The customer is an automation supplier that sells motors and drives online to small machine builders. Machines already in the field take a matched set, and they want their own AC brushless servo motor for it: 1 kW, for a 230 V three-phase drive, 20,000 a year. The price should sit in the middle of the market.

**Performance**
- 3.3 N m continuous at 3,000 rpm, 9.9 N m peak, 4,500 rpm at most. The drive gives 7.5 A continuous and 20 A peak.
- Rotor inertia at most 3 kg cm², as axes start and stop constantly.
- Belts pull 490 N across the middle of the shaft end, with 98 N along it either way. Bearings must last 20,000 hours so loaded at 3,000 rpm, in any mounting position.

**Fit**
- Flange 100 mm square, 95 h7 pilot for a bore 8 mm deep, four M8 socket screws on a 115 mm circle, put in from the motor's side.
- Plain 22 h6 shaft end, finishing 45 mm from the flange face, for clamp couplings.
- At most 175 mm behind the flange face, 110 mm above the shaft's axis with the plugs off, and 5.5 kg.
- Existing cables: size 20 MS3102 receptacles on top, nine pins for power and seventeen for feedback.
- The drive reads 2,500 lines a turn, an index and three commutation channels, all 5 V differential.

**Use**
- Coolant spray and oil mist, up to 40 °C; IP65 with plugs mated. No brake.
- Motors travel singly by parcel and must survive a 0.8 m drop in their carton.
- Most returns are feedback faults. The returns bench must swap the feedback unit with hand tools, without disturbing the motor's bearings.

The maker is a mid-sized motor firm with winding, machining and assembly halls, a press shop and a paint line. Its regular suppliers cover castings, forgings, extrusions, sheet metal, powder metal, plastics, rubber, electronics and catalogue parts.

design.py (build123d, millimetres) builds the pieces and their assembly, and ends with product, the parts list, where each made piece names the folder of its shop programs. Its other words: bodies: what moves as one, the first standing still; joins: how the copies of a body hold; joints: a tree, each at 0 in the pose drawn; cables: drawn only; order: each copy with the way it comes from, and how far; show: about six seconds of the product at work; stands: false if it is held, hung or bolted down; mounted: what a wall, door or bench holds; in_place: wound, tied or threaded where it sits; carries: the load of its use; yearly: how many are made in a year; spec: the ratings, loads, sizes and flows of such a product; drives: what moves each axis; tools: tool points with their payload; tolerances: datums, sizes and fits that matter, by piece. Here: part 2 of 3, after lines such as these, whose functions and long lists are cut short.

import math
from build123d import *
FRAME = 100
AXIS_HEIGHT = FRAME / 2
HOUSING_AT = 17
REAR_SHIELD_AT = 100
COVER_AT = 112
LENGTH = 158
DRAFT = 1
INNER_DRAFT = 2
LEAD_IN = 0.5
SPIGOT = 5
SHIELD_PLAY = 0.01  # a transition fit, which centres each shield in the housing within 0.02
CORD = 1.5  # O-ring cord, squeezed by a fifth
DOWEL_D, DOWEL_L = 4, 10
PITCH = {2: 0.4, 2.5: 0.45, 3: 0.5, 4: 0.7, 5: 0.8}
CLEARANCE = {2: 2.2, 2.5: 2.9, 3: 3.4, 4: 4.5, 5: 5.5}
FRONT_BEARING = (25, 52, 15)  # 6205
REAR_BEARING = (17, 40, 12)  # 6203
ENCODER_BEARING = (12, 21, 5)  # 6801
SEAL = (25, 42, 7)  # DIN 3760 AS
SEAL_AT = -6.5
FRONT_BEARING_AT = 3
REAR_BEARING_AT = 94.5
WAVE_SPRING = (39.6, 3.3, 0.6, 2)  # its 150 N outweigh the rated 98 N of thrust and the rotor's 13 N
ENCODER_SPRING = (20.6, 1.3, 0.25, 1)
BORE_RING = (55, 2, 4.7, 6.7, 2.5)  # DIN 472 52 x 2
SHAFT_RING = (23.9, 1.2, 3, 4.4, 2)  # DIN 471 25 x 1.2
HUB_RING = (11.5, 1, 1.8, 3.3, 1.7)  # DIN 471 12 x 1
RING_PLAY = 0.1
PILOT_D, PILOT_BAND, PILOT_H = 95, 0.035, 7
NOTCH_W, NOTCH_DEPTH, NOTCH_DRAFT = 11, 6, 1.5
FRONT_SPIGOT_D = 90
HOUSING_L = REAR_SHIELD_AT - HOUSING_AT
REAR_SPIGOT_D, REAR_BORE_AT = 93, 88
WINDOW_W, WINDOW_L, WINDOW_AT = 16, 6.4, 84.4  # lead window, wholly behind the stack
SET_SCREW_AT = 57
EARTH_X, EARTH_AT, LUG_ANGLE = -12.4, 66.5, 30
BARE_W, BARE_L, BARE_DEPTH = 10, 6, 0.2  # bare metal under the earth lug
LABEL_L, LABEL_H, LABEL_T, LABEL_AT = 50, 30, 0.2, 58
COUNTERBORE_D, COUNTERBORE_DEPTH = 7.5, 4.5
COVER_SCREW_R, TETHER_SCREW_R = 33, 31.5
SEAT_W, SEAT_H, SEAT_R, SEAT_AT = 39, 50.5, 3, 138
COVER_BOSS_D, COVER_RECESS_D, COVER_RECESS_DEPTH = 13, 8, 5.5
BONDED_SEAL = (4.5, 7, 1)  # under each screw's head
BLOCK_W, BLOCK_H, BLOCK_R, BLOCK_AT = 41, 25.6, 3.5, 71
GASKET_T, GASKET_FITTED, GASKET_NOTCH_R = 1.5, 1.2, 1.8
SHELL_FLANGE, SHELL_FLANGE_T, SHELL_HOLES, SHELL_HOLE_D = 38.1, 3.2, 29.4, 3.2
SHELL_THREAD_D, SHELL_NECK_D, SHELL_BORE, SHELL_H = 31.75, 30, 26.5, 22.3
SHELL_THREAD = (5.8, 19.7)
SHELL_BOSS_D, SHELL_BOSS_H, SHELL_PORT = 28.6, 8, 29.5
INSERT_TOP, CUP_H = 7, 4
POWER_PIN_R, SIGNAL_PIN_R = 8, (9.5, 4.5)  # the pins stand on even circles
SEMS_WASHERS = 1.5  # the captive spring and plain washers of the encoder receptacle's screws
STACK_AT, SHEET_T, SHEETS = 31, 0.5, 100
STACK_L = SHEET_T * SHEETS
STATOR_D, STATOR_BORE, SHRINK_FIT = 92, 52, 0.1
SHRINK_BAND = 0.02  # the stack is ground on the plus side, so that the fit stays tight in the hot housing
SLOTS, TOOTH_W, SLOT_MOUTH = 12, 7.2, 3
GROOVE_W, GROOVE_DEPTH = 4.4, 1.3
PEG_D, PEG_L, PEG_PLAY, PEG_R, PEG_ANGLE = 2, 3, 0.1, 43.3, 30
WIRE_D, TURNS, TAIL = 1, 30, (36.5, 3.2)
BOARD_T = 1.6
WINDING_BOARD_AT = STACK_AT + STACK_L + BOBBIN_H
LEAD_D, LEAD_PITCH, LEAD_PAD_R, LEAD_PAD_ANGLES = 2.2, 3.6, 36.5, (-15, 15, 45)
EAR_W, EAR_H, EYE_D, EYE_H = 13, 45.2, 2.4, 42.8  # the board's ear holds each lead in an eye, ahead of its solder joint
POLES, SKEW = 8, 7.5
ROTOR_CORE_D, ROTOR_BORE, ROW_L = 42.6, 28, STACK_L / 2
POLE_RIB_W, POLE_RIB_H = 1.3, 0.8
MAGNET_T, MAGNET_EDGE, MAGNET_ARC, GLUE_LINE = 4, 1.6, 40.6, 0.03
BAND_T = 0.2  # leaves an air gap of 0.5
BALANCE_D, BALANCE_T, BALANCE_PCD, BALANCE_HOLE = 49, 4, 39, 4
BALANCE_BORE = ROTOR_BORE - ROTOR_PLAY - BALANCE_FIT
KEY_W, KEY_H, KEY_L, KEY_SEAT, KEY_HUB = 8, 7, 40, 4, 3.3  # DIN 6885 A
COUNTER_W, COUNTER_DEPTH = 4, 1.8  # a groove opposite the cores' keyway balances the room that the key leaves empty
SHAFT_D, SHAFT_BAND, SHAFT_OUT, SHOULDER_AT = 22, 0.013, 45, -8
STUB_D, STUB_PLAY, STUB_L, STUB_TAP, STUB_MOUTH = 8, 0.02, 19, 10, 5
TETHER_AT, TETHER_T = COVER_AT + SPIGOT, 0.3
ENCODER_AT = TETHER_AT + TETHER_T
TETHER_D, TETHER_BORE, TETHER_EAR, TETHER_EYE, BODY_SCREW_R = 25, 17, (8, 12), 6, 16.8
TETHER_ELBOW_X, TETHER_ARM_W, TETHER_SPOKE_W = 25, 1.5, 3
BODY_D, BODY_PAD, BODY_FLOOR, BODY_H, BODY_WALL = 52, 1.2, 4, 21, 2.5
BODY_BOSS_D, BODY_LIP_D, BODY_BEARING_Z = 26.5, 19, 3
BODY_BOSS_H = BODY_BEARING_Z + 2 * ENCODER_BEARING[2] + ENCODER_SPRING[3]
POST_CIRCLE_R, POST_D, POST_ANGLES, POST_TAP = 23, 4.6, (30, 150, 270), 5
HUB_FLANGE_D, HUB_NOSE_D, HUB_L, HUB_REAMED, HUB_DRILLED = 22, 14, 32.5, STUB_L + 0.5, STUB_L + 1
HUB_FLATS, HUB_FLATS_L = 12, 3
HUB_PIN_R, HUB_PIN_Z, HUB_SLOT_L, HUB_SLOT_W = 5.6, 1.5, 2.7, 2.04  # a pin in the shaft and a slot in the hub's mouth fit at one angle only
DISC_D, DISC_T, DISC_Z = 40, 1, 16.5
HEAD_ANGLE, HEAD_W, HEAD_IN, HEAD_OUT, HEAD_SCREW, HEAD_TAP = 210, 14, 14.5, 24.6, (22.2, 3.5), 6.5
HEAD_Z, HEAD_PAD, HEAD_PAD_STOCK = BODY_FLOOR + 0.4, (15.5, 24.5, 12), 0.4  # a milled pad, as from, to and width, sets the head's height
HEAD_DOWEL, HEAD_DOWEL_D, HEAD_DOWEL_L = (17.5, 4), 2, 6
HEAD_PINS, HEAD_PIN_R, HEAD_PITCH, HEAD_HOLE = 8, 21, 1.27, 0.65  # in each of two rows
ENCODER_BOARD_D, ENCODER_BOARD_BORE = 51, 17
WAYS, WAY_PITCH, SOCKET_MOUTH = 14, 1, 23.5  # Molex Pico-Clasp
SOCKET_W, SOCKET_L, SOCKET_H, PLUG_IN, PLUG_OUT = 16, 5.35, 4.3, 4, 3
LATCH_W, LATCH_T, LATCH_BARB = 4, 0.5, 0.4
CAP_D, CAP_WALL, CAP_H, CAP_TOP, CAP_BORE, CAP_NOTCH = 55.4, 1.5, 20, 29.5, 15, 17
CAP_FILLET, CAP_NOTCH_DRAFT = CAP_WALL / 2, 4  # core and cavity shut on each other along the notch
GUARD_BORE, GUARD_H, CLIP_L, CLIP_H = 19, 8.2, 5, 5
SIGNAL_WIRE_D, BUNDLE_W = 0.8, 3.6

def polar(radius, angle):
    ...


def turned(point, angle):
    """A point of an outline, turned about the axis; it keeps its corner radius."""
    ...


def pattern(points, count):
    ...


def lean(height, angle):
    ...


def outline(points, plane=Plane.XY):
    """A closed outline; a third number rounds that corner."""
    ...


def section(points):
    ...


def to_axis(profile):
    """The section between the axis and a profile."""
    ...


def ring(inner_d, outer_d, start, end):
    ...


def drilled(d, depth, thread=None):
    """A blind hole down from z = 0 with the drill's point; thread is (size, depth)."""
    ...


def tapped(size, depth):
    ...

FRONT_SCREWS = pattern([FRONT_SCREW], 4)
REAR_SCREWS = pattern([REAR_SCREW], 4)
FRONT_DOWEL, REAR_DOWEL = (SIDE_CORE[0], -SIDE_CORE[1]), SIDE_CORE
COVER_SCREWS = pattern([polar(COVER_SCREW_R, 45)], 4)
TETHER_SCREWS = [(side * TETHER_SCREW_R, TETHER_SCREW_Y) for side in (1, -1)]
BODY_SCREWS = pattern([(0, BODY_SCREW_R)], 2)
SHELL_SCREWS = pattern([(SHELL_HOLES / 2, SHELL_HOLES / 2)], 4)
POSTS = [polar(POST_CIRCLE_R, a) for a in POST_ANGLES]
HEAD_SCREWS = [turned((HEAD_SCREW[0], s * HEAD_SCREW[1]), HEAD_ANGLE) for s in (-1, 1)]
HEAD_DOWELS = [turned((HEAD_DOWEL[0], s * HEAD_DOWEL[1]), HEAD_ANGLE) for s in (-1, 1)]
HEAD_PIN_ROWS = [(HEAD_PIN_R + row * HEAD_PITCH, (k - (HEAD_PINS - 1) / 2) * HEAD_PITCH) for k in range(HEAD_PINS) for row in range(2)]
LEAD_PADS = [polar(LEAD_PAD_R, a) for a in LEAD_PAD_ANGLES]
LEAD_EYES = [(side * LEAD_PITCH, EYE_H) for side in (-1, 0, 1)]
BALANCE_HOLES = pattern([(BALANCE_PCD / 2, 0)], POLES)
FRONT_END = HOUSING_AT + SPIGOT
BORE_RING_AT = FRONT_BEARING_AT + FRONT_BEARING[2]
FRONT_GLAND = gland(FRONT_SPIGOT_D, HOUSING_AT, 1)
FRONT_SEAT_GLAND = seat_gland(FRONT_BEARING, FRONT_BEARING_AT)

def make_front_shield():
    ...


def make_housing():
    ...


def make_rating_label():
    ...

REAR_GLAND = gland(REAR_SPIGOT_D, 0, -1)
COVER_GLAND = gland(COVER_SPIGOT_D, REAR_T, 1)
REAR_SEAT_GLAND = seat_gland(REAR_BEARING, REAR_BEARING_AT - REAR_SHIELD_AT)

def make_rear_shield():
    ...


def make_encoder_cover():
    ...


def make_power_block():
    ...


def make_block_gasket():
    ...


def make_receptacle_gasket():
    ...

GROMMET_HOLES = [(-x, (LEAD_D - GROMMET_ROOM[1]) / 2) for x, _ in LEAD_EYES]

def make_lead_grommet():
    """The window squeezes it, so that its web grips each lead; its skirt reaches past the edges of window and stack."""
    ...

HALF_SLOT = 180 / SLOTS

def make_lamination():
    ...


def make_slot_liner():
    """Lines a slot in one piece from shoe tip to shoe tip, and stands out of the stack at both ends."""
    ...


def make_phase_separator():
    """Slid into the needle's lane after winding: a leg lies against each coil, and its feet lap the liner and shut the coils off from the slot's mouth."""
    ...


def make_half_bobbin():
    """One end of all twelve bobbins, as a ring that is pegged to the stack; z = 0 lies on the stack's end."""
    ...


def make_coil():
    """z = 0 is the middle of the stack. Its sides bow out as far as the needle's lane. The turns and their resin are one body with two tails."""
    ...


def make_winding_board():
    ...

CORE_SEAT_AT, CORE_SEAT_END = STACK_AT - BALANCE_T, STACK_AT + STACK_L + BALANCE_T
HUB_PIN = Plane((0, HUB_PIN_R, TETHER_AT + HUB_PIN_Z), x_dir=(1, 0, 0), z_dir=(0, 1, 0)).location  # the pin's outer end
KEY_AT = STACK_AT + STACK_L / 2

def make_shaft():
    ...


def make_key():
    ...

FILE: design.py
def core_outline():
    """Ribs place the magnets. They stand half the skew off the keyway, so a second core, turned over, gives the whole skew."""
    with BuildSketch() as sketch:
        Circle(ROTOR_CORE_D / 2)
        with PolarLocations(ROTOR_CORE_D / 2, POLES, 180 / POLES + SKEW / 2):
            RectangleRounded(2 * POLE_RIB_H, POLE_RIB_W, 0.3)
    return sketch.sketch


def core_bore(stock=0.0):
    with BuildSketch() as sketch:
        Circle(ROTOR_BORE / 2 - stock)
        RectangleRounded(KEY_W + 0.04, ROTOR_BORE / 2 + KEY_HUB, 0.25, align=(Align.CENTER, Align.MIN))
        RectangleRounded(COUNTER_W, ROTOR_BORE / 2 + COUNTER_DEPTH, 0.5, align=(Align.CENTER, Align.MAX))
    return sketch.sketch


def make_rotor_core(stock=0.0):
    with BuildPart() as part:
        extrude(core_outline(), amount=ROW_L / 2, both=True)
        extrude(core_bore(stock), amount=ROW_L / 2, both=True, mode=Mode.SUBTRACT)
        for end in (-1, 1):
            revolve(to_axis([(ROTOR_BORE / 2 + 0.1 + LEAD_IN, end * ROW_L / 2), (ROTOR_BORE / 2 + 0.1, end * (ROW_L / 2 - LEAD_IN))]), Axis.Z, mode=Mode.SUBTRACT)
    return part.part


def make_magnet():
    """A loaf: its back is more curved than its seat, which smooths the field."""
    seat = ROTOR_CORE_D / 2 + GLUE_LINE
    inner, outer = ([polar(r, s * MAGNET_ARC / 2) for s in (-1, 1)] for r in (seat, seat + MAGNET_EDGE))
    with BuildPart() as part:
        with BuildSketch():
            with BuildLine():
                ThreePointArc(inner[0], (seat, 0), inner[1])
                Line(inner[1], outer[1])
                ThreePointArc(outer[1], (ROTOR_CORE_D / 2 + MAGNET_T, 0), outer[0])
                Line(outer[0], inner[0])
            make_face()
        extrude(amount=ROW_L / 2 - GLUE_LINE, both=True)
    return part.part


def make_magnet_band():
    """Resin fills the valleys between the poles; only the tape over their crests is drawn."""
    with BuildPart() as part:
        revolve(ring(ROTOR_CORE_D + 2 * MAGNET_T, ROTOR_CORE_D + 2 * (MAGNET_T + BAND_T), 0, STACK_L), Axis.Z)
    return part.part


def make_balance_ring():
    """Putty in its holes trims the rotor's balance."""
    with BuildPart() as part:
        revolve(ring(BALANCE_BORE, BALANCE_D, 0, BALANCE_T), Axis.Z)
        chamfer(part.edges().filter_by(GeomType.CIRCLE), LEAD_IN)
        with Locations(*BALANCE_HOLES):
            Hole(BALANCE_HOLE / 2)
    return part.part


# ---------------------------------------------------------------- encoder
# Both bearings slip into place. A wave spring between their outer rings preloads them, and retaining compound bonds them so.
BODY_SEAT_R, HUB_JOURNAL_R = (ENCODER_BEARING[1] + GLUE_LINE) / 2, (ENCODER_BEARING[0] - GLUE_LINE) / 2
BODY_BORE = [(BODY_SEAT_R + 0.3, BODY_BOSS_H), (BODY_SEAT_R, BODY_BOSS_H - 0.3), (BODY_SEAT_R, BODY_BEARING_Z),
             (BODY_LIP_D / 2, BODY_BEARING_Z), (BODY_LIP_D / 2, 0)]
HUB_SHOULDER, DISC_SEAT = TETHER_T + BODY_BOSS_H, TETHER_T + DISC_Z
HUB_FRONT = [(HUB_JOURNAL_R - 0.3, 0), (HUB_JOURNAL_R, 0.3), (HUB_JOURNAL_R, HUB_SHOULDER), (HUB_NOSE_D / 2, HUB_SHOULDER),
             (HUB_NOSE_D / 2, HUB_SHOULDER + 1), (HUB_FLANGE_D / 2, HUB_SHOULDER + 1), (HUB_FLANGE_D / 2, DISC_SEAT)]
HUB_REAR = [(HUB_NOSE_D / 2 - LEAD_IN, HUB_L), (HUB_NOSE_D / 2, HUB_L - LEAD_IN), (HUB_NOSE_D / 2, DISC_SEAT), (HUB_FLANGE_D / 2, DISC_SEAT)]
# The preload holds the ring on its groove's front flank, which sets the disc's height; the groove's play lies under the bearing
HUB_RING_GROOVE = (HUB_RING[0], TETHER_T + BODY_BEARING_Z - HUB_RING[1], TETHER_T + BODY_BEARING_Z + RING_PLAY)
HUB_MOUTH = STUB_D + 0.8


def head_pad(z):
    with BuildSketch(Plane.XY.offset(z)) as sketch:
        with PolarLocations((HEAD_PAD[0] + HEAD_PAD[1]) / 2, 1, HEAD_ANGLE):
            RectangleRounded(HEAD_PAD[1] - HEAD_PAD[0], HEAD_PAD[2], 1)
    return sketch.sketch


def encoder_body_casting():
    inner, core = BODY_D / 2 - BODY_WALL, ENCODER_BEARING[1] / 2 - 0.3
    with BuildPart() as part:
        revolve(section([(BODY_LIP_D / 2 - 0.5, BODY_PAD), (BODY_D / 2, BODY_PAD), (BODY_D / 2 - lean(BODY_H - BODY_PAD, DRAFT), BODY_H),
                         (inner, BODY_H), (inner - lean(BODY_H - BODY_FLOOR, 1.5), BODY_FLOOR, 0.8), (BODY_BOSS_D / 2 + 0.4, BODY_FLOOR, 0.8),
                         (BODY_BOSS_D / 2, BODY_BOSS_H), (core, BODY_BOSS_H), (core - 0.4, BODY_BEARING_Z + 0.4), (BODY_LIP_D / 2 - 0.4, BODY_BEARING_Z + 0.4)]), Axis.Z)
        # Posts for the board, and pads for the tether
        with BuildSketch(Plane.XY.offset(BODY_H)):
            with Locations(*POSTS):
                Circle(POST_D / 2)
        extrude(amount=BODY_FLOOR - BODY_H - 1, taper=-INNER_DRAFT)
        with BuildSketch(Plane.XY.offset(BODY_PAD)):
            with Locations(*BODY_SCREWS):
                Circle(3)
        extrude(amount=-BODY_PAD, taper=5)
        # Gap in the rim for the optical head
        gap = HEAD_W / 2 + 0.1
        side = Plane.YZ.rotated((0, 0, HEAD_ANGLE)).offset(HEAD_IN)
        extrude(outline([(-gap, BODY_FLOOR), (gap, BODY_FLOOR), (gap + 0.5, BODY_H), (-gap - 0.5, BODY_H)], side),
                amount=BODY_D / 2, dir=side.z_dir, mode=Mode.SUBTRACT)
        extrude(head_pad(BODY_FLOOR), amount=HEAD_Z + HEAD_PAD_STOCK - BODY_FLOOR, taper=10)
    return part.part


def make_encoder_body():
    with BuildPart() as part:
        add(encoder_body_casting())
        revolve(to_axis(BODY_BORE), Axis.Z, mode=Mode.SUBTRACT)
        extrude(head_pad(HEAD_Z), amount=HEAD_PAD_STOCK, mode=Mode.SUBTRACT)
        with Locations(*[(x, y, BODY_H) for x, y in POSTS]):
            add(tapped(2, POST_TAP), mode=Mode.SUBTRACT)
        with Locations(*BODY_SCREWS):
            Hole(2.5 / 2)
        with Locations(*HEAD_SCREWS):
            Hole(CLEARANCE[2] / 2)
        with Locations(*HEAD_DOWELS):
            Hole(HEAD_DOWEL_D / 2)
    return part.part


def make_encoder_hub():
    """A blind hollow shaft: the centre bolt draws it against the motor shaft's shoulder. A spanner on its flats turns its slot to the shaft's pin, which sets the commutation."""
    with BuildPart() as part:
        revolve(to_axis([*HUB_FRONT[:-1], *reversed(HUB_REAR)]), Axis.Z)
        revolve(ring(HUB_RING_GROOVE[0], HUB_NOSE_D, *HUB_RING_GROOVE[1:]), Axis.Z, mode=Mode.SUBTRACT)
        with Locations(Rot(X=180)):
            add(drilled(STUB_D - 0.2, HUB_DRILLED, (STUB_D, HUB_REAMED)), mode=Mode.SUBTRACT)
            CounterSinkHole(CLEARANCE[4] / 2, HUB_MOUTH / 2, HUB_L, 90)
        with BuildSketch(Plane.XY.offset(HUB_L)):
            Circle(HUB_NOSE_D)
            Rectangle(HUB_FLATS, 2 * HUB_NOSE_D, mode=Mode.SUBTRACT)
        extrude(amount=-HUB_FLATS_L, mode=Mode.SUBTRACT)
        # Slot for the shaft's pin, on one side only
        with BuildSketch(Plane((0, 0, 0), x_dir=(0, 0, 1), z_dir=(0, 1, 0))):
            SlotOverall(2 * HUB_SLOT_L, HUB_SLOT_W)
        extrude(amount=HUB_NOSE_D / 2, mode=Mode.SUBTRACT)
    return part.part


def make_code_disc():
    """Its bore leaves room to centre the tracks."""
    with BuildPart() as part:
        revolve(ring(HUB_NOSE_D + 0.1, DISC_D, 0, DISC_T), Axis.Z)
    return part.part


def make_optical_head():
    """Lamp and lens lie under the disc, mask and receivers over it; x points away from the axis."""
    top, throat, slit = BODY_H - HEAD_Z, DISC_D / 2 + 0.5, DISC_Z - HEAD_Z
    with BuildPart() as part:
        extrude(section([(HEAD_IN, 0), (HEAD_OUT, 0), (HEAD_OUT, top), (HEAD_IN, top), (HEAD_IN, slit + DISC_T + 0.3), (throat, slit + DISC_T + 0.3),
                         (throat, slit - 0.5), (HEAD_IN, slit - 0.5)]), amount=HEAD_W / 2, both=True)
        with Locations((HEAD_SCREW[0], -HEAD_SCREW[1]), HEAD_SCREW):
            Hole(2 / 2, HEAD_TAP)
        with Locations((HEAD_DOWEL[0], -HEAD_DOWEL[1]), HEAD_DOWEL):
            Hole(HEAD_DOWEL_D / 2 + 0.01, HEAD_DOWEL_L / 2 + 0.5)
        with BuildSketch(Plane.XY.offset(top)):
            with Locations(*HEAD_PIN_ROWS):
                Circle(0.22)
        extrude(amount=BOARD_T + 1)
    return part.part


def make_encoder_board():
    with BuildPart() as part:
        with BuildSketch():
            Circle(ENCODER_BOARD_D / 2)
            Circle(ENCODER_BOARD_BORE / 2, mode=Mode.SUBTRACT)
            with Locations(*POSTS):
                Circle(CLEARANCE[2] / 2, mode=Mode.SUBTRACT)
            with Locations(*[turned(p, HEAD_ANGLE) for p in HEAD_PIN_ROWS]):
                Circle(HEAD_HOLE / 2, mode=Mode.SUBTRACT)
        extrude(amount=BOARD_T)
    return part.part


NOSE_Z = (0.5, 2.3)
LATCH_Z = SOCKET_H - 0.6 - LATCH_T  # under the socket's roof


def plug_nose(play=0.0):
    """The plug's section across y, with the rib that keys it."""
    with BuildSketch(Plane.XZ) as sketch:
        with Locations((0, sum(NOSE_Z) / 2)):
            Rectangle(SOCKET_W - 1.4 + play, NOSE_Z[1] - NOSE_Z[0] + play)
        with Locations((SOCKET_W / 2 - 2, NOSE_Z[1])):
            Rectangle(0.8 + play, 1 + play)
    return sketch.sketch


def make_encoder_socket():
    """Its mouth is at y = 0 and opens to +y; the plug's latch catches in a window of its roof."""
    with BuildPart() as part:
        Box(SOCKET_W, SOCKET_L, SOCKET_H, align=(Align.CENTER, Align.MAX, Align.MIN))
        extrude(plug_nose(0.06), amount=PLUG_IN, mode=Mode.SUBTRACT)
        with Locations((0, 0, NOSE_Z[1])):
            Box(LATCH_W + 0.2, PLUG_IN, LATCH_Z + LATCH_T + 0.03 - NOSE_Z[1], align=(Align.CENTER, Align.MAX, Align.MIN), mode=Mode.SUBTRACT)
        with Locations((0, -0.75, LATCH_Z)):
            Box(LATCH_W + 0.2, 1.4, SOCKET_H, align=(Align.CENTER, Align.MAX, Align.MIN), mode=Mode.SUBTRACT)
    return part.part


def make_encoder_plug():
    """A finger on the latch's tail frees it."""
    top = LATCH_Z + LATCH_T
    latch = [(-PLUG_IN, NOSE_Z[1]), (LATCH_T - PLUG_IN, NOSE_Z[1]), (LATCH_T - PLUG_IN, LATCH_Z), (PLUG_OUT, LATCH_Z), (PLUG_OUT, SOCKET_H + 0.3),
             (PLUG_OUT / 2, SOCKET_H + 0.3), (PLUG_OUT / 2, top), (-0.8, top), (-0.8, top + LATCH_BARB), (-2, top), (-PLUG_IN, top)]
    with BuildPart() as part:
        extrude(plug_nose(), amount=PLUG_IN)
        with BuildSketch(Plane.XZ):
            with Locations((0, SOCKET_H / 2)):
                Rectangle(SOCKET_W, SOCKET_H - 0.4)
            with Locations((0, NOSE_Z[1])):
                Rectangle(LATCH_W + 1, SOCKET_H, align=(Align.CENTER, Align.MIN), mode=Mode.SUBTRACT)
        extrude(amount=-PLUG_OUT)
        extrude(outline(latch, Plane.YZ), amount=LATCH_W / 2, both=True)
    return part.part


CAP_POST_H = CAP_TOP - CAP_WALL - BODY_H - BOARD_T
GUARD_R = GUARD_BORE / 2 + CAP_WALL


def cap_notch():
    """A quarter of the cap is open, so that finger and thumb reach the plug from both sides."""
    with BuildPart() as part:
        with BuildSketch():
            Polygon((-CAP_NOTCH, CAP_NOTCH), (CAP_NOTCH, CAP_NOTCH), (CAP_D * 0.6, CAP_D * 0.6), (-CAP_D * 0.6, CAP_D * 0.6), align=None)
        extrude(amount=CAP_H, taper=CAP_NOTCH_DRAFT)
    return part.part


def make_encoder_cap():
    """Its posts clamp the board; z = 0 is its rim."""
    ceiling, outer = CAP_H - CAP_WALL, CAP_D / 2
    inner = outer - CAP_WALL
    with BuildPart() as part:
        revolve(section([(inner, 0), (outer, 0), (outer - lean(CAP_H, DRAFT), CAP_H, CAP_FILLET + CAP_WALL), (CAP_BORE / 2, CAP_H), (CAP_BORE / 2 + 0.1, ceiling),
                         (inner - lean(ceiling, DRAFT), ceiling, CAP_FILLET)]), Axis.Z)
        with BuildSketch(Plane.XY.offset(ceiling)):
            with Locations(*POSTS):
                Circle(2.2)
            with Locations(*[Rot(Z=a) * Pos(POST_CIRCLE_R + 2.2, 0) for a in POST_ANGLES]):
                Rectangle(2.6, 1.2)
        extrude(amount=-CAP_POST_H, taper=DRAFT)
        with BuildSketch(Plane.XY.offset(CAP_H)):
            with Locations(*POSTS):
                Circle(CLEARANCE[2] / 2 + 0.1)
        extrude(amount=-CAP_WALL - CAP_POST_H, taper=DRAFT / 2, mode=Mode.SUBTRACT)
        add(cap_notch(), mode=Mode.SUBTRACT)
        # A guard keeps the harness off the turning hub, and takes a box spanner
        slope = lean(GUARD_H, DRAFT)
        revolve(section([(GUARD_BORE / 2, CAP_H), (GUARD_R, CAP_H), (GUARD_R - slope, CAP_H + GUARD_H, 0.5), (GUARD_BORE / 2 + slope, CAP_H + GUARD_H)]), Axis.Z)
        fillet(part.edges(Select.LAST).group_by(Axis.Z)[0], CAP_FILLET)
        # The harness is pressed in between guard and clip, so no pull reaches the plug
        with BuildSketch(Plane.XY.offset(CAP_H)):
            with Locations((GUARD_R + BUNDLE_W + CAP_WALL / 2, 0)):
                SlotOverall(CLIP_L, CAP_WALL, rotation=90)
        extrude(amount=CLIP_H, taper=DRAFT)
        fillet(part.edges(Select.LAST).group_by(Axis.Z)[0], CAP_FILLET)
    return part.part


def tether_outline():
    """Two arms to the encoder and two, across them, to the shield: stiff against turning, and soft against run-out and end float."""
    elbow = Vector(TETHER_ELBOW_X, -BODY_SCREW_R)
    with BuildSketch() as sketch:
        Rectangle(2 * elbow.length, TETHER_SPOKE_W, rotation=math.degrees(math.atan2(elbow.Y, elbow.X)))
        Rectangle(2 * TETHER_ELBOW_X, 2 * BODY_SCREW_R, mode=Mode.INTERSECT)
        Circle(TETHER_D / 2)
        with PolarLocations(0, 2):
            with Locations((0, elbow.Y)):
                Rectangle(TETHER_EYE, TETHER_EYE)
                Rectangle(elbow.X + TETHER_ARM_W / 2, TETHER_ARM_W, align=(Align.MIN, Align.CENTER))
            with Locations((elbow.X, TETHER_EAR[1] / 2)):
                Rectangle(TETHER_ARM_W, BODY_SCREW_R + TETHER_EAR[1] / 2, align=(Align.CENTER, Align.MAX))
                Rectangle(TETHER_SCREW_R - elbow.X, TETHER_SPOKE_W, align=(Align.MIN, Align.MAX))
            with Locations((TETHER_SCREW_R, 0)):
                Rectangle(*TETHER_EAR)
        fillet(vertices(), 0.5)
    return sketch.sketch


def make_tether():
    with BuildPart() as part:
        with BuildSketch():
            add(tether_outline())
            Circle(TETHER_BORE / 2, mode=Mode.SUBTRACT)
            with Locations(*BODY_SCREWS):
                Circle(CLEARANCE[2.5] / 2, mode=Mode.SUBTRACT)
            with Locations(*TETHER_SCREWS):
                Circle(CLEARANCE[3] / 2, mode=Mode.SUBTRACT)
        extrude(amount=TETHER_T)
    return part.part


# ---------------------------------------------------------------- receptacles
PHASE_PINS = [polar(POWER_PIN_R, a) for a in (45, 90, 135)]
EARTH_PIN = polar(POWER_PIN_R, 180)
SPARE_PINS = [(0, 0), *(polar(POWER_PIN_R, a) for a in (0, 225, 270, 315))]
SIGNAL_PINS = [*pattern([(0, SIGNAL_PIN_R[0])], 11), *pattern([(0, SIGNAL_PIN_R[1])], 6)]
SIZE_12, SIZE_16 = 2.4, 1.6


def make_shell():
    thread, neck, base = SHELL_THREAD_D / 2, SHELL_NECK_D / 2, SHELL_FLANGE_T
    with BuildPart() as part:
        with BuildSketch():
            RectangleRounded(SHELL_FLANGE, SHELL_FLANGE, 4)
        extrude(amount=base)
        revolve(to_axis([(SHELL_BOSS_D / 2 - LEAD_IN, -SHELL_BOSS_H), (SHELL_BOSS_D / 2, LEAD_IN - SHELL_BOSS_H), (SHELL_BOSS_D / 2, base), (neck, base),
                       (neck, base + 2), (thread, SHELL_THREAD[0]), (thread, SHELL_THREAD[1]), (neck, SHELL_H - 2), (neck, SHELL_H - 0.6), (neck - 0.6, SHELL_H)]), Axis.Z)
        revolve(to_axis([(SHELL_BORE / 2, -SHELL_BOSS_H), (SHELL_BORE / 2, SHELL_H - 0.4), (SHELL_BORE / 2 + 0.4, SHELL_H)]), Axis.Z, mode=Mode.SUBTRACT)
        # Key
        with Locations((0, -SHELL_BORE / 2, INSERT_TOP)):
            Box(2, 2.4, SHELL_H - INSERT_TOP - 1.5, align=(Align.CENTER, Align.CENTER, Align.MIN))
        with Locations(*SHELL_SCREWS):
            Hole(SHELL_HOLE_D / 2)
    return part.part


def make_insert(large, small):
    with BuildPart() as part:
        with BuildSketch(Plane.XY.offset(-SHELL_BOSS_H)):
            Circle(SHELL_BORE / 2 - GLUE_LINE)
            for d, places in ((SIZE_12, large), (SIZE_16, small)):
                if places:
                    with Locations(*places):
                        Circle(d / 2 + GLUE_LINE, mode=Mode.SUBTRACT)
        extrude(amount=SHELL_BOSS_H + INSERT_TOP)
    return part.part


def make_contact(d, below_mouth):
    """A pin with its solder cup."""
    tip, cup = SHELL_H - below_mouth, d / 2 + 0.5
    with BuildPart() as part:
        revolve(section([(0, tip), (0, -SHELL_BOSS_H - 1), (cup - 0.3, -SHELL_BOSS_H - 1), (cup - 0.3, -SHELL_BOSS_H - CUP_H), (cup, -SHELL_BOSS_H - CUP_H),
                         (cup, -SHELL_BOSS_H), (d / 2, -SHELL_BOSS_H), (d / 2, tip, 0.4 * d)]), Axis.Z)
    return part.part


LUG_T, LUG_L, LUG_BARREL, WASHER_T = 0.8, 10, 3.6, 0.5


def make_earth_lug():
    with BuildPart() as part:
        with BuildSketch():
            Circle(4)
            Rectangle(LUG_L - 2, 2, align=(Align.MAX, Align.CENTER))
            Circle(4.3 / 2, mode=Mode.SUBTRACT)
        extrude(amount=LUG_T)
        with BuildSketch(Plane.YZ.offset(-LUG_L)):
            with Locations((0, LUG_BARREL / 2 + 0.05)):
                Circle(LUG_BARREL / 2)
                Circle(LEAD_D / 2 + 0.05, mode=Mode.SUBTRACT)
        extrude(amount=4.5)
    return part.part


# ---------------------------------------------------------------- standard parts
def bearing_split(bearing):
    return bearing[0] + 0.32 * (bearing[1] - bearing[0])


def ball_track(bearing, play):
    """The row of balls as one ring."""
    ball = 0.14 * (bearing[1] - bearing[0])
    with BuildPart() as part:
        with Locations((0, 0, bearing[2] / 2)):
            Torus(bearing_split(bearing) / 2, ball / 2 + play)
    return part.part


def make_inner_ring(bearing):
    with BuildPart() as part:
        revolve(ring(bearing[0], bearing_split(bearing), 0, bearing[2]), Axis.Z)
        add(ball_track(bearing, 0))
    return part.part


def make_outer_ring(bearing):
    with BuildPart() as part:
        revolve(ring(bearing_split(bearing) + 0.5, bearing[1], 0, bearing[2]), Axis.Z)
        chamfer(part.edges().filter_by(GeomType.CIRCLE).group_by(SortBy.RADIUS)[-1], 0.3)
        add(ball_track(bearing, 0.04), mode=Mode.SUBTRACT)
    return part.part


def make_shaft_seal():
    """Closed side outward, with a dust lip and a sprung main lip."""
    lip, case, width = SEAL[0] / 2 - 0.15, SEAL[1] / 2 + 0.1, SEAL[2]
    with BuildPart() as part:
        revolve(section([(case - 0.6, 0), (case, 0.6), (case, width), (case - 1.8, width), (case - 1.8, 2), (lip + 2.6, 2.4), (lip + 2.8, width - 1), (lip + 1, width - 1),
                         (lip, width - 2), (lip + 1.3, 2.2), (lip + 0.1, 0.6), (lip + 0.6, 0.2), (lip + 2.4, 1), (lip + 3.4, 0.8), (lip + 4, 0)]), Axis.Z)
    return part.part


def make_retaining_ring(sizes, side):
    """As it sits in its groove; side is 1 on a shaft, -1 in a bore."""
    groove, thickness, back, lug, eye = sizes
    r, eye_r = groove / 2, groove / 2 + side * (lug - eye * 0.9)
    eye_angle = math.degrees((eye * 0.9 + 1) / eye_r)
    with BuildPart() as part:
        with BuildSketch():
            rim = Circle(r, mode=Mode.PRIVATE)
            with Locations((0, -side * back / 4)):
                edge = Circle(r + side * back * 0.75, mode=Mode.PRIVATE)
            add(edge if side > 0 else rim)
            add(rim if side > 0 else edge, mode=Mode.SUBTRACT)
            with Locations(polar(eye_r, 90 - eye_angle), polar(eye_r, 90 + eye_angle)):
                Circle(eye * 0.9)
                Circle(eye / 2, mode=Mode.SUBTRACT)
            add(rim, mode=Mode.SUBTRACT if side > 0 else Mode.INTERSECT)
            Rectangle(2, groove, align=(Align.CENTER, Align.MIN), mode=Mode.SUBTRACT)
        extrude(amount=thickness)
    return part.part


def make_wave_spring(sizes):
    """Three waves with a gap, at its working height."""
    outside, width, thickness, height = sizes
    with BuildPart() as part:
        for angle in range(15, 346, 15):
            z = height / 2 + (height - thickness) / 2 * math.sin(math.radians(3 * angle))
            with BuildSketch(Plane.XZ.rotated((0, 0, angle))):
                with Locations(((outside - width) / 2, z)):
                    Rectangle(width, thickness)
        loft()
    return part.part


def make_o_ring(groove, side=1):
    """As it lies on its groove's floor; side is 1 on a spigot, -1 in a bore."""
    with BuildPart() as part:
        Torus((groove[0] + side * CORD) / 2, CORD / 2)
    return part.part


def shank(d, length):
    tip = 0.12 * d
    return [(d / 2 - tip, -length), (d / 2, tip - length), (d / 2, 0)]


def make_cap_screw(d, length):
    head, key = {4: (7, 3), 5: (8.5, 4)}[d]
    with BuildPart() as part:
        revolve(to_axis([*shank(d, length), (head / 2, 0), (head / 2, 0.9 * d), (head / 2 - 0.08 * d, d)]), Axis.Z)
        with BuildSketch(Plane.XY.offset(d)):
            RegularPolygon(key / 2, 6, major_radius=False)
        extrude(amount=-0.55 * d, mode=Mode.SUBTRACT)
    return part.part


def make_pan_screw(d, length):
    head, height = {2: (4, 1.6), 2.5: (5, 2.1), 3: (5.6, 2.4), 4: (8, 3.1)}[d]
    with BuildPart() as part:
        revolve(section([(0, -length), *shank(d, length), (head / 2, 0), (head / 2, height, 0.55 * height), (0, height)]), Axis.Z)
        with BuildSketch(Plane.XY.offset(height)):
            Rectangle(0.5 * head, 0.12 * head)
            Rectangle(0.12 * head, 0.5 * head)
        extrude(amount=-0.6 * height, mode=Mode.SUBTRACT)
    return part.part


def make_sems_screw(length):
    """M3; z = 0 is the underside of its plain washer. Screw and captive washers are one body."""
    with BuildPart() as part:
        with Locations((0, 0, SEMS_WASHERS)):
            add(make_pan_screw(3, length))
        revolve(to_axis([(3, 0), (3, 0.5), (2.7, 0.5), (2.7, SEMS_WASHERS)]), Axis.Z)
    return part.part


def make_bonded_seal():
    """Its rubber lip is squeezed to the thickness of its steel ring; both are one body."""
    with BuildPart() as part:
        revolve(ring(*BONDED_SEAL[:2], 0, BONDED_SEAL[2]), Axis.Z)
    return part.part


def make_set_screw(d, length):
    with BuildPart() as part:
        revolve(to_axis(shank(d, length)), Axis.Z)
        with BuildSketch():
            RegularPolygon(d / 4, 6, major_radius=False)
        extrude(amount=-d / 2, mode=Mode.SUBTRACT)
    return part.part


def make_earth_washer():
    with BuildPart() as part:
        revolve(ring(4.3, 9, 0, WASHER_T), Axis.Z)
    return part.part


def make_dowel(d, length):
    with BuildPart() as part:
        Cylinder(d / 2, length, align=(Align.CENTER, Align.CENTER, Align.MIN))
        chamfer(part.edges().filter_by(GeomType.CIRCLE), min(0.1 * d, 0.3))
    return part.part


# ---------------------------------------------------------------- places
AXIS = Plane((0, 0, AXIS_HEIGHT), x_dir=(-1, 0, 0), z_dir=(0, 1, 0)).location
OVER = Rot(Y=180)
BLOCK_Z = FRAME + GASKET_FITTED
POWER_SHELL_Z = BLOCK_Z + BLOCK_H
SIGNAL_SHELL_Z = AXIS_HEIGHT + SEAT_H
EARTH = Pos(-EARTH_X, EARTH_AT, FRAME - BARE_DEPTH) * Rot(Z=LUG_ANGLE)
BOARD_TOP_AT = ENCODER_AT + BODY_H + BOARD_T


def at(station, place=(0, 0)):
    """On the motor's axis, or beside it, with z pointing to the rear."""
    return AXIS * Pos(*place, station)


def middle(groove):
    return (groove[1] + groove[2]) / 2


if __name__ == "__main__":
    lamination, half_bobbin, coil = make_lamination(), make_half_bobbin(), make_coil()
    slot_liner, phase_separator = make_slot_liner(), make_phase_separator()
    rotor_core, magnet, balance_ring = make_rotor_core(), make_magnet(), make_balance_ring()
    dowel, head_dowel = make_dowel(DOWEL_D, DOWEL_L), make_dowel(HEAD_DOWEL_D, HEAD_DOWEL_L)
    encoder_inner, encoder_outer = make_inner_ring(ENCODER_BEARING), make_outer_ring(ENCODER_BEARING)
    receptacle_gasket, phase_pin, spare_pin, signal_pin = make_receptacle_gasket(), make_contact(SIZE_12, 3), make_contact(SIZE_16, 3), make_contact(SIZE_16, 6.5)
    front_screw, rear_screw, cover_screw = make_cap_screw(5, 25), make_cap_screw(4, 16), make_cap_screw(4, 45)
    block_screw, seat_screw, tether_screw, bonded_seal = make_pan_screw(3, 35), make_sems_screw(10), make_pan_screw(3, 6), make_bonded_seal()
    body_screw, head_screw, cap_screw = make_pan_screw(2.5, 4), make_pan_screw(2, 8), make_pan_screw(2, 12)
    teeth = [at(STACK_AT + STACK_L / 2) * Rot(Z=k * 360 / SLOTS) for k in range(SLOTS)]
    slots = [tooth * Rot(Z=HALF_SLOT) for tooth in teeth]
    rows = [at(STACK_AT + ROW_L / 2), at(STACK_AT + 3 * ROW_L / 2) * OVER]
    encoder_bearings = [at(ENCODER_AT + BODY_BEARING_Z + k * (ENCODER_BEARING[2] + ENCODER_SPRING[3])) for k in range(2)]
    power, signal = Pos(0, BLOCK_AT, POWER_SHELL_Z), Pos(0, SEAT_AT, SIGNAL_SHELL_Z)
    squeezed = Pos(Z=-(GASKET_T + GASKET_FITTED) / 2)

    assembly = Compound(children=[
        at(HOUSING_AT) * make_housing(),  # Housing-1
        at(0) * make_front_shield(),  # Front shield-1
        at(REAR_SHIELD_AT) * make_rear_shield(),  # Rear shield-1
        at(COVER_AT) * make_encoder_cover(),  # Encoder cover-1
        Pos(0, BLOCK_AT, BLOCK_Z) * make_power_block(),  # Power block-1
        Pos(FRAME / 2, LABEL_AT, AXIS_HEIGHT) * Plane.YZ.location * make_rating_label(),  # Rating label-1
        *[at(STACK_AT + k * SHEET_T) * lamination for k in range(SHEETS)],  # Lamination
        *[slot * slot_liner for slot in slots],  # Slot liner
        at(STACK_AT) * Rot(Z=2 * PEG_ANGLE) * Rot(X=180) * half_bobbin,  # Half bobbin-1
        at(STACK_AT + STACK_L) * half_bobbin,  # Half bobbin-2
        *[tooth * coil for tooth in teeth],  # Coil
        *[slot * phase_separator for slot in slots],  # Phase separator
        at(WINDING_BOARD_AT) * make_winding_board(),  # Winding board-1
        Pos(0, SET_SCREW_AT, AXIS_HEIGHT + STATOR_D / 2 - GROOVE_DEPTH + 6) * make_set_screw(4, 6),  # Stator set screw-1
        at(0) * make_shaft(),  # Shaft-1
        at(0) * HUB_PIN * Pos(Z=-HEAD_DOWEL_L) * make_dowel(HEAD_DOWEL_D, HEAD_DOWEL_L),  # Hub pin-1
        Plane((0, KEY_AT, AXIS_HEIGHT + ROTOR_BORE / 2 - KEY_SEAT), x_dir=(0, 1, 0)).location * make_key(),  # Rotor key-1
        *[row * rotor_core for row in rows],  # Rotor core
        *[row * Rot(Z=SKEW / 2 + k * 360 / POLES) * magnet for row in rows for k in range(POLES)],  # Magnet
        at(STACK_AT) * make_magnet_band(),  # Magnet band-1
        *[at(station) * balance_ring for station in (CORE_SEAT_AT, STACK_AT + STACK_L)],  # Balance ring
        at(FRONT_BEARING_AT) * make_inner_ring(FRONT_BEARING),  # Front bearing inner ring-1
        at(FRONT_BEARING_AT) * make_outer_ring(FRONT_BEARING),  # Front bearing outer ring-1
        at(REAR_BEARING_AT) * make_inner_ring(REAR_BEARING),  # Rear bearing inner ring-1
        at(REAR_BEARING_AT) * make_outer_ring(REAR_BEARING),  # Rear bearing outer ring-1
        at(BORE_RING_AT) * make_retaining_ring(BORE_RING, -1),  # Bore circlip-1
        at(FRONT_BEARING_AT - SHAFT_RING[1]) * make_retaining_ring(SHAFT_RING, 1),  # Shaft circlip-1
        at(REAR_BEARING_AT + REAR_BEARING[2]) * make_wave_spring(WAVE_SPRING),  # Wave spring-1
        at(SEAL_AT) * make_shaft_seal(),  # Shaft seal-1
        at(middle(FRONT_GLAND)) * make_o_ring(FRONT_GLAND),  # Front O-ring-1

        at(REAR_SHIELD_AT + middle(REAR_GLAND)) * make_o_ring(REAR_GLAND),  # Rear O-ring-1
        at(REAR_SHIELD_AT + middle(COVER_GLAND)) * make_o_ring(COVER_GLAND),  # Cover O-ring-1
        at(middle(FRONT_SEAT_GLAND)) * make_o_ring(FRONT_SEAT_GLAND, -1),  # Front bearing O-ring-1
        at(REAR_SHIELD_AT + middle(REAR_SEAT_GLAND)) * make_o_ring(REAR_SEAT_GLAND, -1),  # Rear bearing O-ring-1
        at(HOUSING_AT - DOWEL_L / 2, FRONT_DOWEL) * dowel,  # Dowel-1
        at(REAR_SHIELD_AT - DOWEL_L / 2, REAR_DOWEL) * dowel,  # Dowel-2
        *[at(NOTCH_DEPTH, p) * OVER * front_screw for p in FRONT_SCREWS],  # Front screw
        *[at(COVER_AT - COUNTERBORE_DEPTH, p) * rear_screw for p in REAR_SCREWS],  # Rear screw
        *[at(LENGTH - COVER_RECESS_DEPTH, p) * bonded_seal for p in COVER_SCREWS],  # Bonded seal
        *[at(LENGTH - COVER_RECESS_DEPTH + BONDED_SEAL[2], p) * cover_screw for p in COVER_SCREWS],  # Cover screw
        Pos(0, WINDOW_AT, FRAME) * make_lead_grommet(),  # Lead grommet-1
        EARTH * make_earth_lug(),  # Earth lug-1
        EARTH * Pos(Z=LUG_T) * make_earth_washer(),  # Earth washer-1
        EARTH * Pos(Z=LUG_T + WASHER_T) * make_pan_screw(4, 6),  # Earth screw-1
        Pos(0, BLOCK_AT, BLOCK_Z) * squeezed * make_block_gasket(),  # Block gasket-1
        *[place * squeezed * receptacle_gasket for place in (power, signal)],  # Receptacle gasket
        power * make_shell(),  # Power receptacle shell-1
        power * make_insert(PHASE_PINS, [EARTH_PIN, *SPARE_PINS]),  # Power receptacle insert-1
        *[power * Pos(*p) * phase_pin for p in PHASE_PINS],  # Phase contact
        *[power * Pos(*p) * spare_pin for p in (EARTH_PIN, *SPARE_PINS)],  # Power contact
        *[power * Pos(*p, SHELL_FLANGE_T) * block_screw for p in SHELL_SCREWS],  # Block screw
        signal * make_shell(),  # Encoder receptacle shell-1
        signal * make_insert([], SIGNAL_PINS),  # Encoder receptacle insert-1
        *[signal * Pos(*p) * signal_pin for p in SIGNAL_PINS],  # Signal contact
        *[signal * Pos(*p, SHELL_FLANGE_T) * seat_screw for p in SHELL_SCREWS],  # Seat screw
        at(ENCODER_AT) * make_encoder_body(),  # Encoder body-1
        at(TETHER_AT) * make_tether(),  # Tether-1
        at(TETHER_AT) * make_encoder_hub(),  # Encoder hub-1
        *[place * encoder_inner for place in encoder_bearings],  # Encoder bearing inner ring
        *[place * encoder_outer for place in encoder_bearings],  # Encoder bearing outer ring
        at(ENCODER_AT + BODY_BEARING_Z + ENCODER_BEARING[2]) * make_wave_spring(ENCODER_SPRING),  # Encoder wave spring-1
        at(ENCODER_AT + BODY_BEARING_Z - HUB_RING[1]) * make_retaining_ring(HUB_RING, 1),  # Hub circlip-1
        at(ENCODER_AT + DISC_Z) * make_code_disc(),  # Code disc-1
        at(ENCODER_AT + HEAD_Z) * Rot(Z=HEAD_ANGLE) * make_optical_head(),  # Optical head-1
        *[at(ENCODER_AT + BODY_PAD, p) * head_dowel for p in HEAD_DOWELS],  # Head dowel
        at(ENCODER_AT + BODY_H) * make_encoder_board(),  # Encoder board-1
        at(BOARD_TOP_AT, (0, SOCKET_MOUTH)) * make_encoder_socket(),  # Encoder socket-1
        at(BOARD_TOP_AT, (0, SOCKET_MOUTH)) * make_encoder_plug(),  # Encoder plug-1
        at(ENCODER_AT + CAP_TOP - CAP_H) * make_encoder_cap(),  # Encoder cap-1
        *[at(TETHER_AT, p) * OVER * body_screw for p in BODY_SCREWS],  # Body screw
        *[at(ENCODER_AT + BODY_PAD, p) * OVER * head_screw for p in HEAD_SCREWS],  # Head screw
        *[at(ENCODER_AT + CAP_TOP, p) * cap_screw for p in POSTS],  # Cap screw
        *[at(ENCODER_AT, p) * tether_screw for p in TETHER_SCREWS],  # Tether screw
        at(TETHER_AT + HUB_L) * make_cap_screw(4, 20),  # Centre bolt-1
    ])


# ---------------------------------------------------------------- product
def made(folder, material, finish, **more):
    return {"folder": folder, "material": material, "finish": finish, **more}


def bought(name, finish, material, grams, **more):
    return {"bought": name, "finish": finish, "material": material, "grams": grams, **more}


def sems(length, grams):
    thread = {"male": True, "d": 3, "pitch": PITCH[3], "from": [0, 0, 0], "to": [0, 0, SEMS_WASHERS - length]}
    return bought(f"pan head screw M3 x {length} with captive spring and plain washers, DIN 6900", "blackened steel", "steel", grams, threads=[thread])


def o_ring(bore):
    return {"bought": f"ORING {math.floor(bore)}x{CORD}"}


def wave_spring(sizes, free, newtons, grams):
    outside, width, thickness, height = sizes
    name = f"bearing preload wave spring {outside:g} x {outside - 2 * width:g} x {thickness:g}, free height {free:g}, {newtons} N at {height:g}"
    return bought(name, "blackened steel", "spring steel", grams, flexible=True)


def register(d, z, size):
    """A round seat on the motor's axis, cut in one chucking with the seats that it centres."""
    return {"at": [d / 2, 0, z], "size": size, "position": 0.02}


def mating(d, z, band):
    """A round face that goes into the machine's or the coupling's H7 bore, and so is never over its size."""
    return {"at": [d / 2, 0, z], "size": [-band, 0]}


def copies(piece, count, first=1):
    return [f"{piece}-{k}" for k in range(first, first + count)]


def put(pieces, way, travel):
    return {"put": [pieces] if isinstance(pieces, str) else pieces, "from": list(way), "travel": travel}


def route(*steps):
    """Points of a cable on the frame, each with the way that it runs there."""
    return [["frame", [round(v, 2) for v in point], [round(v, 3) for v in Vector(way).normalized()]] for point, way in steps]


def beside(station, place):
    return tuple(at(station, place).position)


FRONT, REAR, UP, DOWN = (0, -1, 0), (0, 1, 0), (0, 0, 1), (0, 0, -1)


def outward(angle):
    x, y = polar(1, angle)
    return round(-x, 4), 0, round(y, 4)


def in_block(place, z):
    return place[0], BLOCK_AT + place[1], z


POWER_CUP_Z = POWER_SHELL_Z - SHELL_BOSS_H - CUP_H
LEAD_BEND = 3 * LEAD_D
LOOP_CENTRE, LOOP_STARTS = (2.5, -3), (25, 65, 100)
LOOP_HEIGHTS = (FRAME + 8.2, FRAME + 7, FRAME + 6, FRAME + 5.6)
EARTH_LOOP_R, EARTH_LOOP = 13.5, [(290, 9, 0.1), (0, 10.5, 0), (90, 10.5, -0.05), (180, 6, -0.25)]  # as angle, height over the housing, and slope
ARCHES = [(34, 12), (35.5, 9.5), (37, 7)]  # nested behind the winding board, as radius and height


def phase_lead(k, colour):
    """Once round inside the block, down through the grommet, through its eye in the winding board, and in an arch into its pad."""
    radius, pad, (arch_r, arch_h) = LEAD_BEND + k * (LEAD_D + 0.2), LEAD_PAD_ANGLES[k], ARCHES[k]
    x, y, back = GROMMET_HOLES[k][0], WINDOW_AT + GROMMET_HOLES[k][1], WINDING_BOARD_AT + BOARD_T
    web = AXIS_HEIGHT + EYE_H + LEAD_BEND
    loop = [LOOP_STARTS[k] - n * (LOOP_STARTS[k] + 180) / 3 for n in range(4)]
    return {"d": LEAD_D, "finish": colour, "through": route(
        (in_block(PHASE_PINS[k], POWER_CUP_Z), DOWN),
        *[(in_block(tuple(Vector(LOOP_CENTRE) + polar(radius, a)), z), (*polar(1, a - 90), 0)) for a, z in zip(loop, LOOP_HEIGHTS)],
        ((x - 2, y - LEAD_BEND, web + LEAD_BEND), (0.55, 1, 0)),
        ((x, y, web), DOWN),
        (beside(y + LEAD_BEND, LEAD_EYES[k]), (0, 1, -0.1)),
        (beside(back + arch_h, polar(arch_r, (90 + pad) / 2)), outward((90 + pad) / 2 - 90)),
        (beside(back, LEAD_PADS[k]), FRONT))}


def earth_lead():
    """Once round over the phase leads, then under their loop into its lug; it is the last lead to go taut when the receptacle is lifted."""
    return {"d": LEAD_D, "finish": "green plastic", "through": route(
        (in_block(EARTH_PIN, POWER_CUP_Z), DOWN),
        (in_block((-6.5, -7), FRAME + 7.8), (0.25, -1, 0)),
        *[(in_block(polar(EARTH_LOOP_R, a), FRAME + h), (*polar(1, a + 90), slope)) for a, h, slope in EARTH_LOOP],
        (in_block((-5.5, -12.5), FRAME + 2.5), (1, -0.1, -0.05)),
        (tuple((EARTH * Pos(1 - LUG_L, 0, LUG_BARREL / 2)).position), (*polar(1, LUG_ANGLE), 0)))}


def signal_wire(way, pin, colour):
    """From the plug over the cap, through the clip and round the guard, then forward and up into a solder cup. Way 1 of the socket lies toward -x."""
    x, start = (way - (WAYS + 1) / 2) * WAY_PITCH, BOARD_TOP_AT + sum(NOSE_Z) / 2
    up, out = ((n - 1.5) * (BUNDLE_W - SIGNAL_WIRE_D) / 3 for n in divmod(WAYS - way, 4))
    radius, lies = GUARD_R + BUNDLE_W / 2 + out, ENCODER_AT + CAP_TOP + (CAP_FILLET + BUNDLE_W) / 2 + up
    plug, cup = SOCKET_MOUTH + PLUG_OUT, SIGNAL_SHELL_Z - SHELL_BOSS_H - CUP_H
    return {"d": SIGNAL_WIRE_D, "finish": colour, "through": route(
        (beside(start, (-x, plug)), UP),
        (beside((start + lies) / 2, (-x, plug + 3.5)), REAR),
        (beside(lies, (1 - x, plug - 1)), (-0.3, 0, -1)),
        *[(beside(lies + rise, polar(radius, a)), outward(a - 90)) for a, rise in ((0, 0), (-90, 0.5), (-180, 2.5))],
        (beside(lies + 4, (-5 - out, plug + 2)), (-0.3, 0, 1)),
        (beside(lies + 0.5, (-3 - out, plug + 7 + up)), FRONT),
        ((pin[0], SEAT_AT + pin[1], cup), UP))}


POWER_UNIT, SIGNAL_UNIT = "receptacle MS3102E20-18P, 9 pins, 500 V 23 A", "receptacle MS3102E20-29P, 17 pins"
OLIVE, BLACK = "#31311f paint", "#161516 paint"
SHEET_COPIES, BOBBINS, COILS, MAGNETS = copies("Lamination", SHEETS), copies("Half bobbin", 2), copies("Coil", SLOTS), copies("Magnet", 2 * POLES)
LINERS, SEPARATORS = copies("Slot liner", SLOTS), copies("Phase separator", SLOTS)
POWER_RECEPTACLE = ["Power receptacle shell-1", "Power receptacle insert-1", *copies("Phase contact", 3), *copies("Power contact", 6)]
SIGNAL_RECEPTACLE = ["Encoder receptacle shell-1", "Encoder receptacle insert-1", *copies("Signal contact", len(SIGNAL_PINS))]
WIRED_PINS = sorted(SIGNAL_PINS[:11] + SIGNAL_PINS[12::2], key=lambda pin: pin[1])[::-1]
# By the ways of the socket: 5 V, 0 V, and the pairs A, B, Z, U, V and W
WIRE_COLOURS = ["red", "black", "blue", "blue", "green", "green", "yellow", "yellow", "brown", "brown", "grey", "grey", "white", "white"]

product = {
    "name": "AC brushless servo motor, 100 mm frame, 1 kW",
    "yearly": 20000,
    "pieces": {
        "Front shield": made("front_shield", "aluminium A380", "aluminium"),
        "Housing": made("housing", "aluminium 6063-T6", BLACK),
        "Rear shield": made("rear_shield", "aluminium A380", BLACK),
        "Encoder cover": made("encoder_cover", "aluminium A380", BLACK),
        "Power block": made("power_block", "aluminium A380", BLACK),
        "Rating label": made("rating_label", "PET", "#c4c6c8 plastic"),
        "Lamination": made("lamination", "electrical steel M400-50A", "steel"),
        "Half bobbin": made("half_bobbin", "PBT-GF30 V0", "black plastic"),
        "Slot liner": made("slot_liner", "PET faced with aramid, class 155", "#e6dcc3 plastic"),
        "Phase separator": made("phase_separator", "PET faced with aramid, class 155", "#e6dcc3 plastic"),
        "Winding board": made("winding_board", "FR4", "green plastic"),
        "Shaft": made("shaft", "steel C45", "steel"),
        "Rotor core": made("rotor_core", "sintered steel", "steel"),
        "Balance ring": made("balance_ring", "brass C360", "brass"),
        "Lead grommet": made("lead_grommet", "rubber NBR", "black rubber"),
        "Block gasket": made("block_gasket", "rubber NBR", "black rubber"),
        "Receptacle gasket": made("receptacle_gasket", "rubber NBR", "black rubber"),
        "Encoder body": made("encoder_body", "aluminium A380", "aluminium"),
        "Encoder hub": made("encoder_hub", "stainless steel 303", "stainless steel"),
        "Tether": made("tether", "stainless spring steel 301", "stainless steel"),
        "Encoder board": made("encoder_board", "FR4", "green plastic"),
        "Encoder cap": made("encoder_cap", "PBT-GF30 V0", "black plastic"),
        "Coil": bought(f"enamelled copper wire {WIRE_D} mm class 180, {TURNS} turns wound on the tooth", "copper", "copper", 30),
        "Magnet": bought("NdFeB N45SH arc magnet 16 x 4 x 25, nickel plated", "nickel", "NdFeB", 9.7),
        "Magnet band": bought("aramid banding tape in epoxy, 0.2 mm", "#c9a53a plastic", "aramid", 2.2),
        "Rotor key": bought("parallel key DIN 6885 A 8 x 7 x 40", "steel", "steel C45", 17),
        "Front bearing inner ring": {"bought": "BEARING 6205"},
        "Front bearing outer ring": {"bought": "BEARING 6205"},
        "Rear bearing inner ring": {"bought": "BEARING 6203"},
        "Rear bearing outer ring": {"bought": "BEARING 6203"},
        "Encoder bearing inner ring": {"bought": "BEARING 6801"},
        "Encoder bearing outer ring": {"bought": "BEARING 6801"},
        "Bore circlip": bought("circlip DIN 472 52 x 2", "blackened steel", "spring steel", 8, flexible=True),
        "Shaft circlip": bought("circlip DIN 471 25 x 1.2", "blackened steel", "spring steel", 1.9, flexible=True),
        "Hub circlip": bought("circlip DIN 471 12 x 1", "blackened steel", "spring steel", 0.5, flexible=True),
        # With that preload, 490 N across the shaft and 98 N along it, the front bearing lasts 24,000 hours at 3000 rpm
        "Wave spring": wave_spring(WAVE_SPRING, 4, 150, 1.6),
        "Encoder wave spring": wave_spring(ENCODER_SPRING, 2.2, 16, 0.15),
        "Shaft seal": bought("radial shaft seal DIN 3760 AS 25 x 42 x 7 FKM", "#3d2620 rubber", "rubber FKM", 12),
        # All O-rings are fitted with silicone grease; the cover then draws off with about 60 N
        "Front O-ring": o_ring(FRONT_GLAND[0]),
        "Rear O-ring": o_ring(REAR_GLAND[0]),
        "Cover O-ring": o_ring(COVER_GLAND[0]),
        "Front bearing O-ring": o_ring(FRONT_BEARING[1]),
        "Rear bearing O-ring": o_ring(REAR_BEARING[1]),
        "Bonded seal": bought("bonded washer 4.5 x 7 x 1, steel ring with an NBR lip", "zinc steel", "steel", 0.15),
        "Dowel": {"bought": "ISO2338 4x10"},
        "Head dowel": {"bought": "ISO2338 2x6"},
        "Hub pin": {"bought": "ISO2338 2x6"},
        # The ISO screws, all but the earth screw, come with a dry locking patch (DIN 267-28) that isn't drawn
        "Stator set screw": {"bought": "ISO4026 M4x6"},
        "Front screw": {"bought": "ISO4762 M5x25", "finish": "blackened steel"},
        "Rear screw": {"bought": "ISO4762 M4x16", "finish": "blackened steel"},
        "Cover screw": {"bought": "ISO4762 M4x45", "finish": "blackened steel"},
        # Class 4.8, 5 deep in the housing and 1 short of the stator; their patch is a sealing one (DIN 267-27), so no water follows the thread
        "Block screw": {"bought": "ISO7045 M3x35", "finish": "blackened steel"},
        "Seat screw": sems(10, 1.1),
        "Earth screw": {"bought": "ISO7045 M4x6"},
        "Earth washer": {"bought": "DIN137 M4"},
        "Earth lug": bought("ring terminal M4 for 1.5 mm2, tinned", "tin", "copper", 0.5),
        "Body screw": {"bought": "ISO7045 M2.5x4"},
        "Head screw": {"bought": "ISO7045 M2x8"},
        "Cap screw": {"bought": "ISO7045 M2x12"},
        "Tether screw": {"bought": "ISO7045 M3x6"},
        "Centre bolt": {"bought": "ISO4762 M4x20"},
        "Power receptacle shell": bought(POWER_UNIT, OLIVE, "aluminium", 22),
        "Power receptacle insert": bought(POWER_UNIT, "black plastic", "polychloroprene", 12),
        "Phase contact": bought(POWER_UNIT, "silver", "brass", 1.2),
        "Power contact": bought(POWER_UNIT, "silver", "brass", 0.6),
        "Encoder receptacle shell": bought(SIGNAL_UNIT, OLIVE, "aluminium", 22),
        "Encoder receptacle insert": bought(SIGNAL_UNIT, "black plastic", "polychloroprene", 12),
        "Signal contact": bought(SIGNAL_UNIT, "silver", "brass", 0.5),
        "Code disc": bought("glass code disc 40 x 14 x 1, 2500 lines, index and three 8-pole tracks", "clear", "glass", 2.8),
        "Optical head": bought("optical encoder read head, 6 complementary photodiode pairs with amplifiers, 400 kHz, 125 C, 5 V 30 mA", "black plastic", "PPS", 3, threads=[
            {"male": False, "d": 2, "pitch": PITCH[2], "from": [HEAD_SCREW[0], s * HEAD_SCREW[1], 0], "to": [HEAD_SCREW[0], s * HEAD_SCREW[1], HEAD_TAP]} for s in (-1, 1)]),
        "Encoder socket": bought("socket Molex Pico-Clasp 202396-1407, 14 ways, 105 C", "white plastic", "PA6", 0.4),
        "Encoder plug": bought("plug Molex Pico-Clasp 501330-1400 with latch, 14 ways, 105 C", "white plastic", "PBT", 0.3),
    },
    "tolerances": {
        "Housing": {"features": [register(d, z, "JS7") for d, z in ((FRONT_SPIGOT_D, SPIGOT), (STATOR_D, HOUSING_L / 2), (REAR_SPIGOT_D, HOUSING_L - SPIGOT))]},
        "Front shield": {"features": [register(FRONT_SPIGOT_D - SHIELD_PLAY, FRONT_END - 2 * LEAD_IN, "js6"), mating(PILOT_D, -PILOT_H / 2, PILOT_BAND)]},
        "Rear shield": {"features": [register(REAR_SPIGOT_D - SHIELD_PLAY, 2 * LEAD_IN - SPIGOT, "js6")]},
        "Shaft": {"features": [mating(SHAFT_D, -SHAFT_OUT / 2, SHAFT_BAND)]},
        "Lamination": {"features": [{"at": [*polar((STATOR_D + SHRINK_FIT) / 2, 45), SHEET_T / 2], "size": [0, SHRINK_BAND]}]},
    },
    "bodies": {
        "frame": ["Housing-1"],
        "rotor": ["Shaft-1", "Rotor key-1", *copies("Rotor core", 2), *MAGNETS, "Magnet band-1", *copies("Balance ring", 2),
                  "Front bearing inner ring-1", "Rear bearing inner ring-1", "Shaft circlip-1", "Encoder hub-1",
                  *copies("Encoder bearing inner ring", 2), "Hub circlip-1", "Code disc-1", "Centre bolt-1", "Hub pin-1"],
    },
    "joins": [
        *[[a, b, "weld"] for a, b in zip(SHEET_COPIES, SHEET_COPIES[1:])],
        # Housing, balance rings and rear bearing are heated and shrunk on
        *[[sheet, "Housing-1", "press"] for sheet in SHEET_COPIES],
        # The coils are wound over bobbins and liners; the resin of the vacuum impregnation bonds the separators
        *[[coil, piece, "tie"] for coil, liner in zip(COILS, LINERS) for piece in (*BOBBINS, liner)],
        *[[separator, liner, "glue"] for separator, liner in zip(SEPARATORS, LINERS)],
        *[[coil, "Winding board-1", "solder"] for coil in COILS],
        *[[piece, "Shaft-1", "press"] for piece in (*copies("Balance ring", 2), "Front bearing inner ring-1", "Rear bearing inner ring-1")],
        *[[core, "Shaft-1", "glue"] for core in copies("Rotor core", 2)],
        *[[magnet, f"Rotor core-{1 + k // POLES}", "glue"] for k, magnet in enumerate(MAGNETS)],
        *[["Magnet band-1", magnet, "glue"] for magnet in MAGNETS],
        *[[balance, core, "glue"] for balance, core in zip(copies("Balance ring", 2), copies("Rotor core", 2))],
        # The dowels are m6 in reamed H7 holes, and are drawn at their nominal size
        *[[dowel, "Housing-1", "press"] for dowel in copies("Dowel", 2)],
        *[[dowel, "Encoder body-1", "press"] for dowel in copies("Head dowel", 2)],
        ["Hub pin-1", "Shaft-1", "press"],
        *[[inner, "Encoder hub-1", "glue"] for inner in copies("Encoder bearing inner ring", 2)],
        *[[outer, "Encoder body-1", "glue"] for outer in copies("Encoder bearing outer ring", 2)],
        # Circlips are set in their grooves with pliers
        ["Bore circlip-1", "Front shield-1", "snap"],
        ["Shaft circlip-1", "Shaft-1", "snap"],
        ["Hub circlip-1", "Encoder hub-1", "snap"],
        ["Shaft seal-1", "Front shield-1", "press"],
        ["Lead grommet-1", "Housing-1", "press"],
        ["Rating label-1", "Housing-1", "glue"],
        ["Code disc-1", "Encoder hub-1", "glue"],
        ["Optical head-1", "Encoder board-1", "solder"],
        ["Encoder socket-1", "Encoder board-1", "solder"],
        ["Encoder plug-1", "Encoder socket-1", "snap"],
        # A solder receptacle comes with shell and contacts bonded to its insert
        *[[piece, insert, "glue"] for shell, insert, *contacts in (POWER_RECEPTACLE, SIGNAL_RECEPTACLE) for piece in (shell, *contacts)],
    ],
    "joints": [{"name": "shaft", "type": "hinge", "on": "frame", "moves": "rotor", "at": [0, FRONT_BEARING_AT, AXIS_HEIGHT], "axis": list(FRONT)}],
    "drives": [{"joint": "shaft", "by": ["Coil-1", "Magnet-1"], "rated": 3.3, "peak": 9.9, "speed": 27000, "brake": False}],
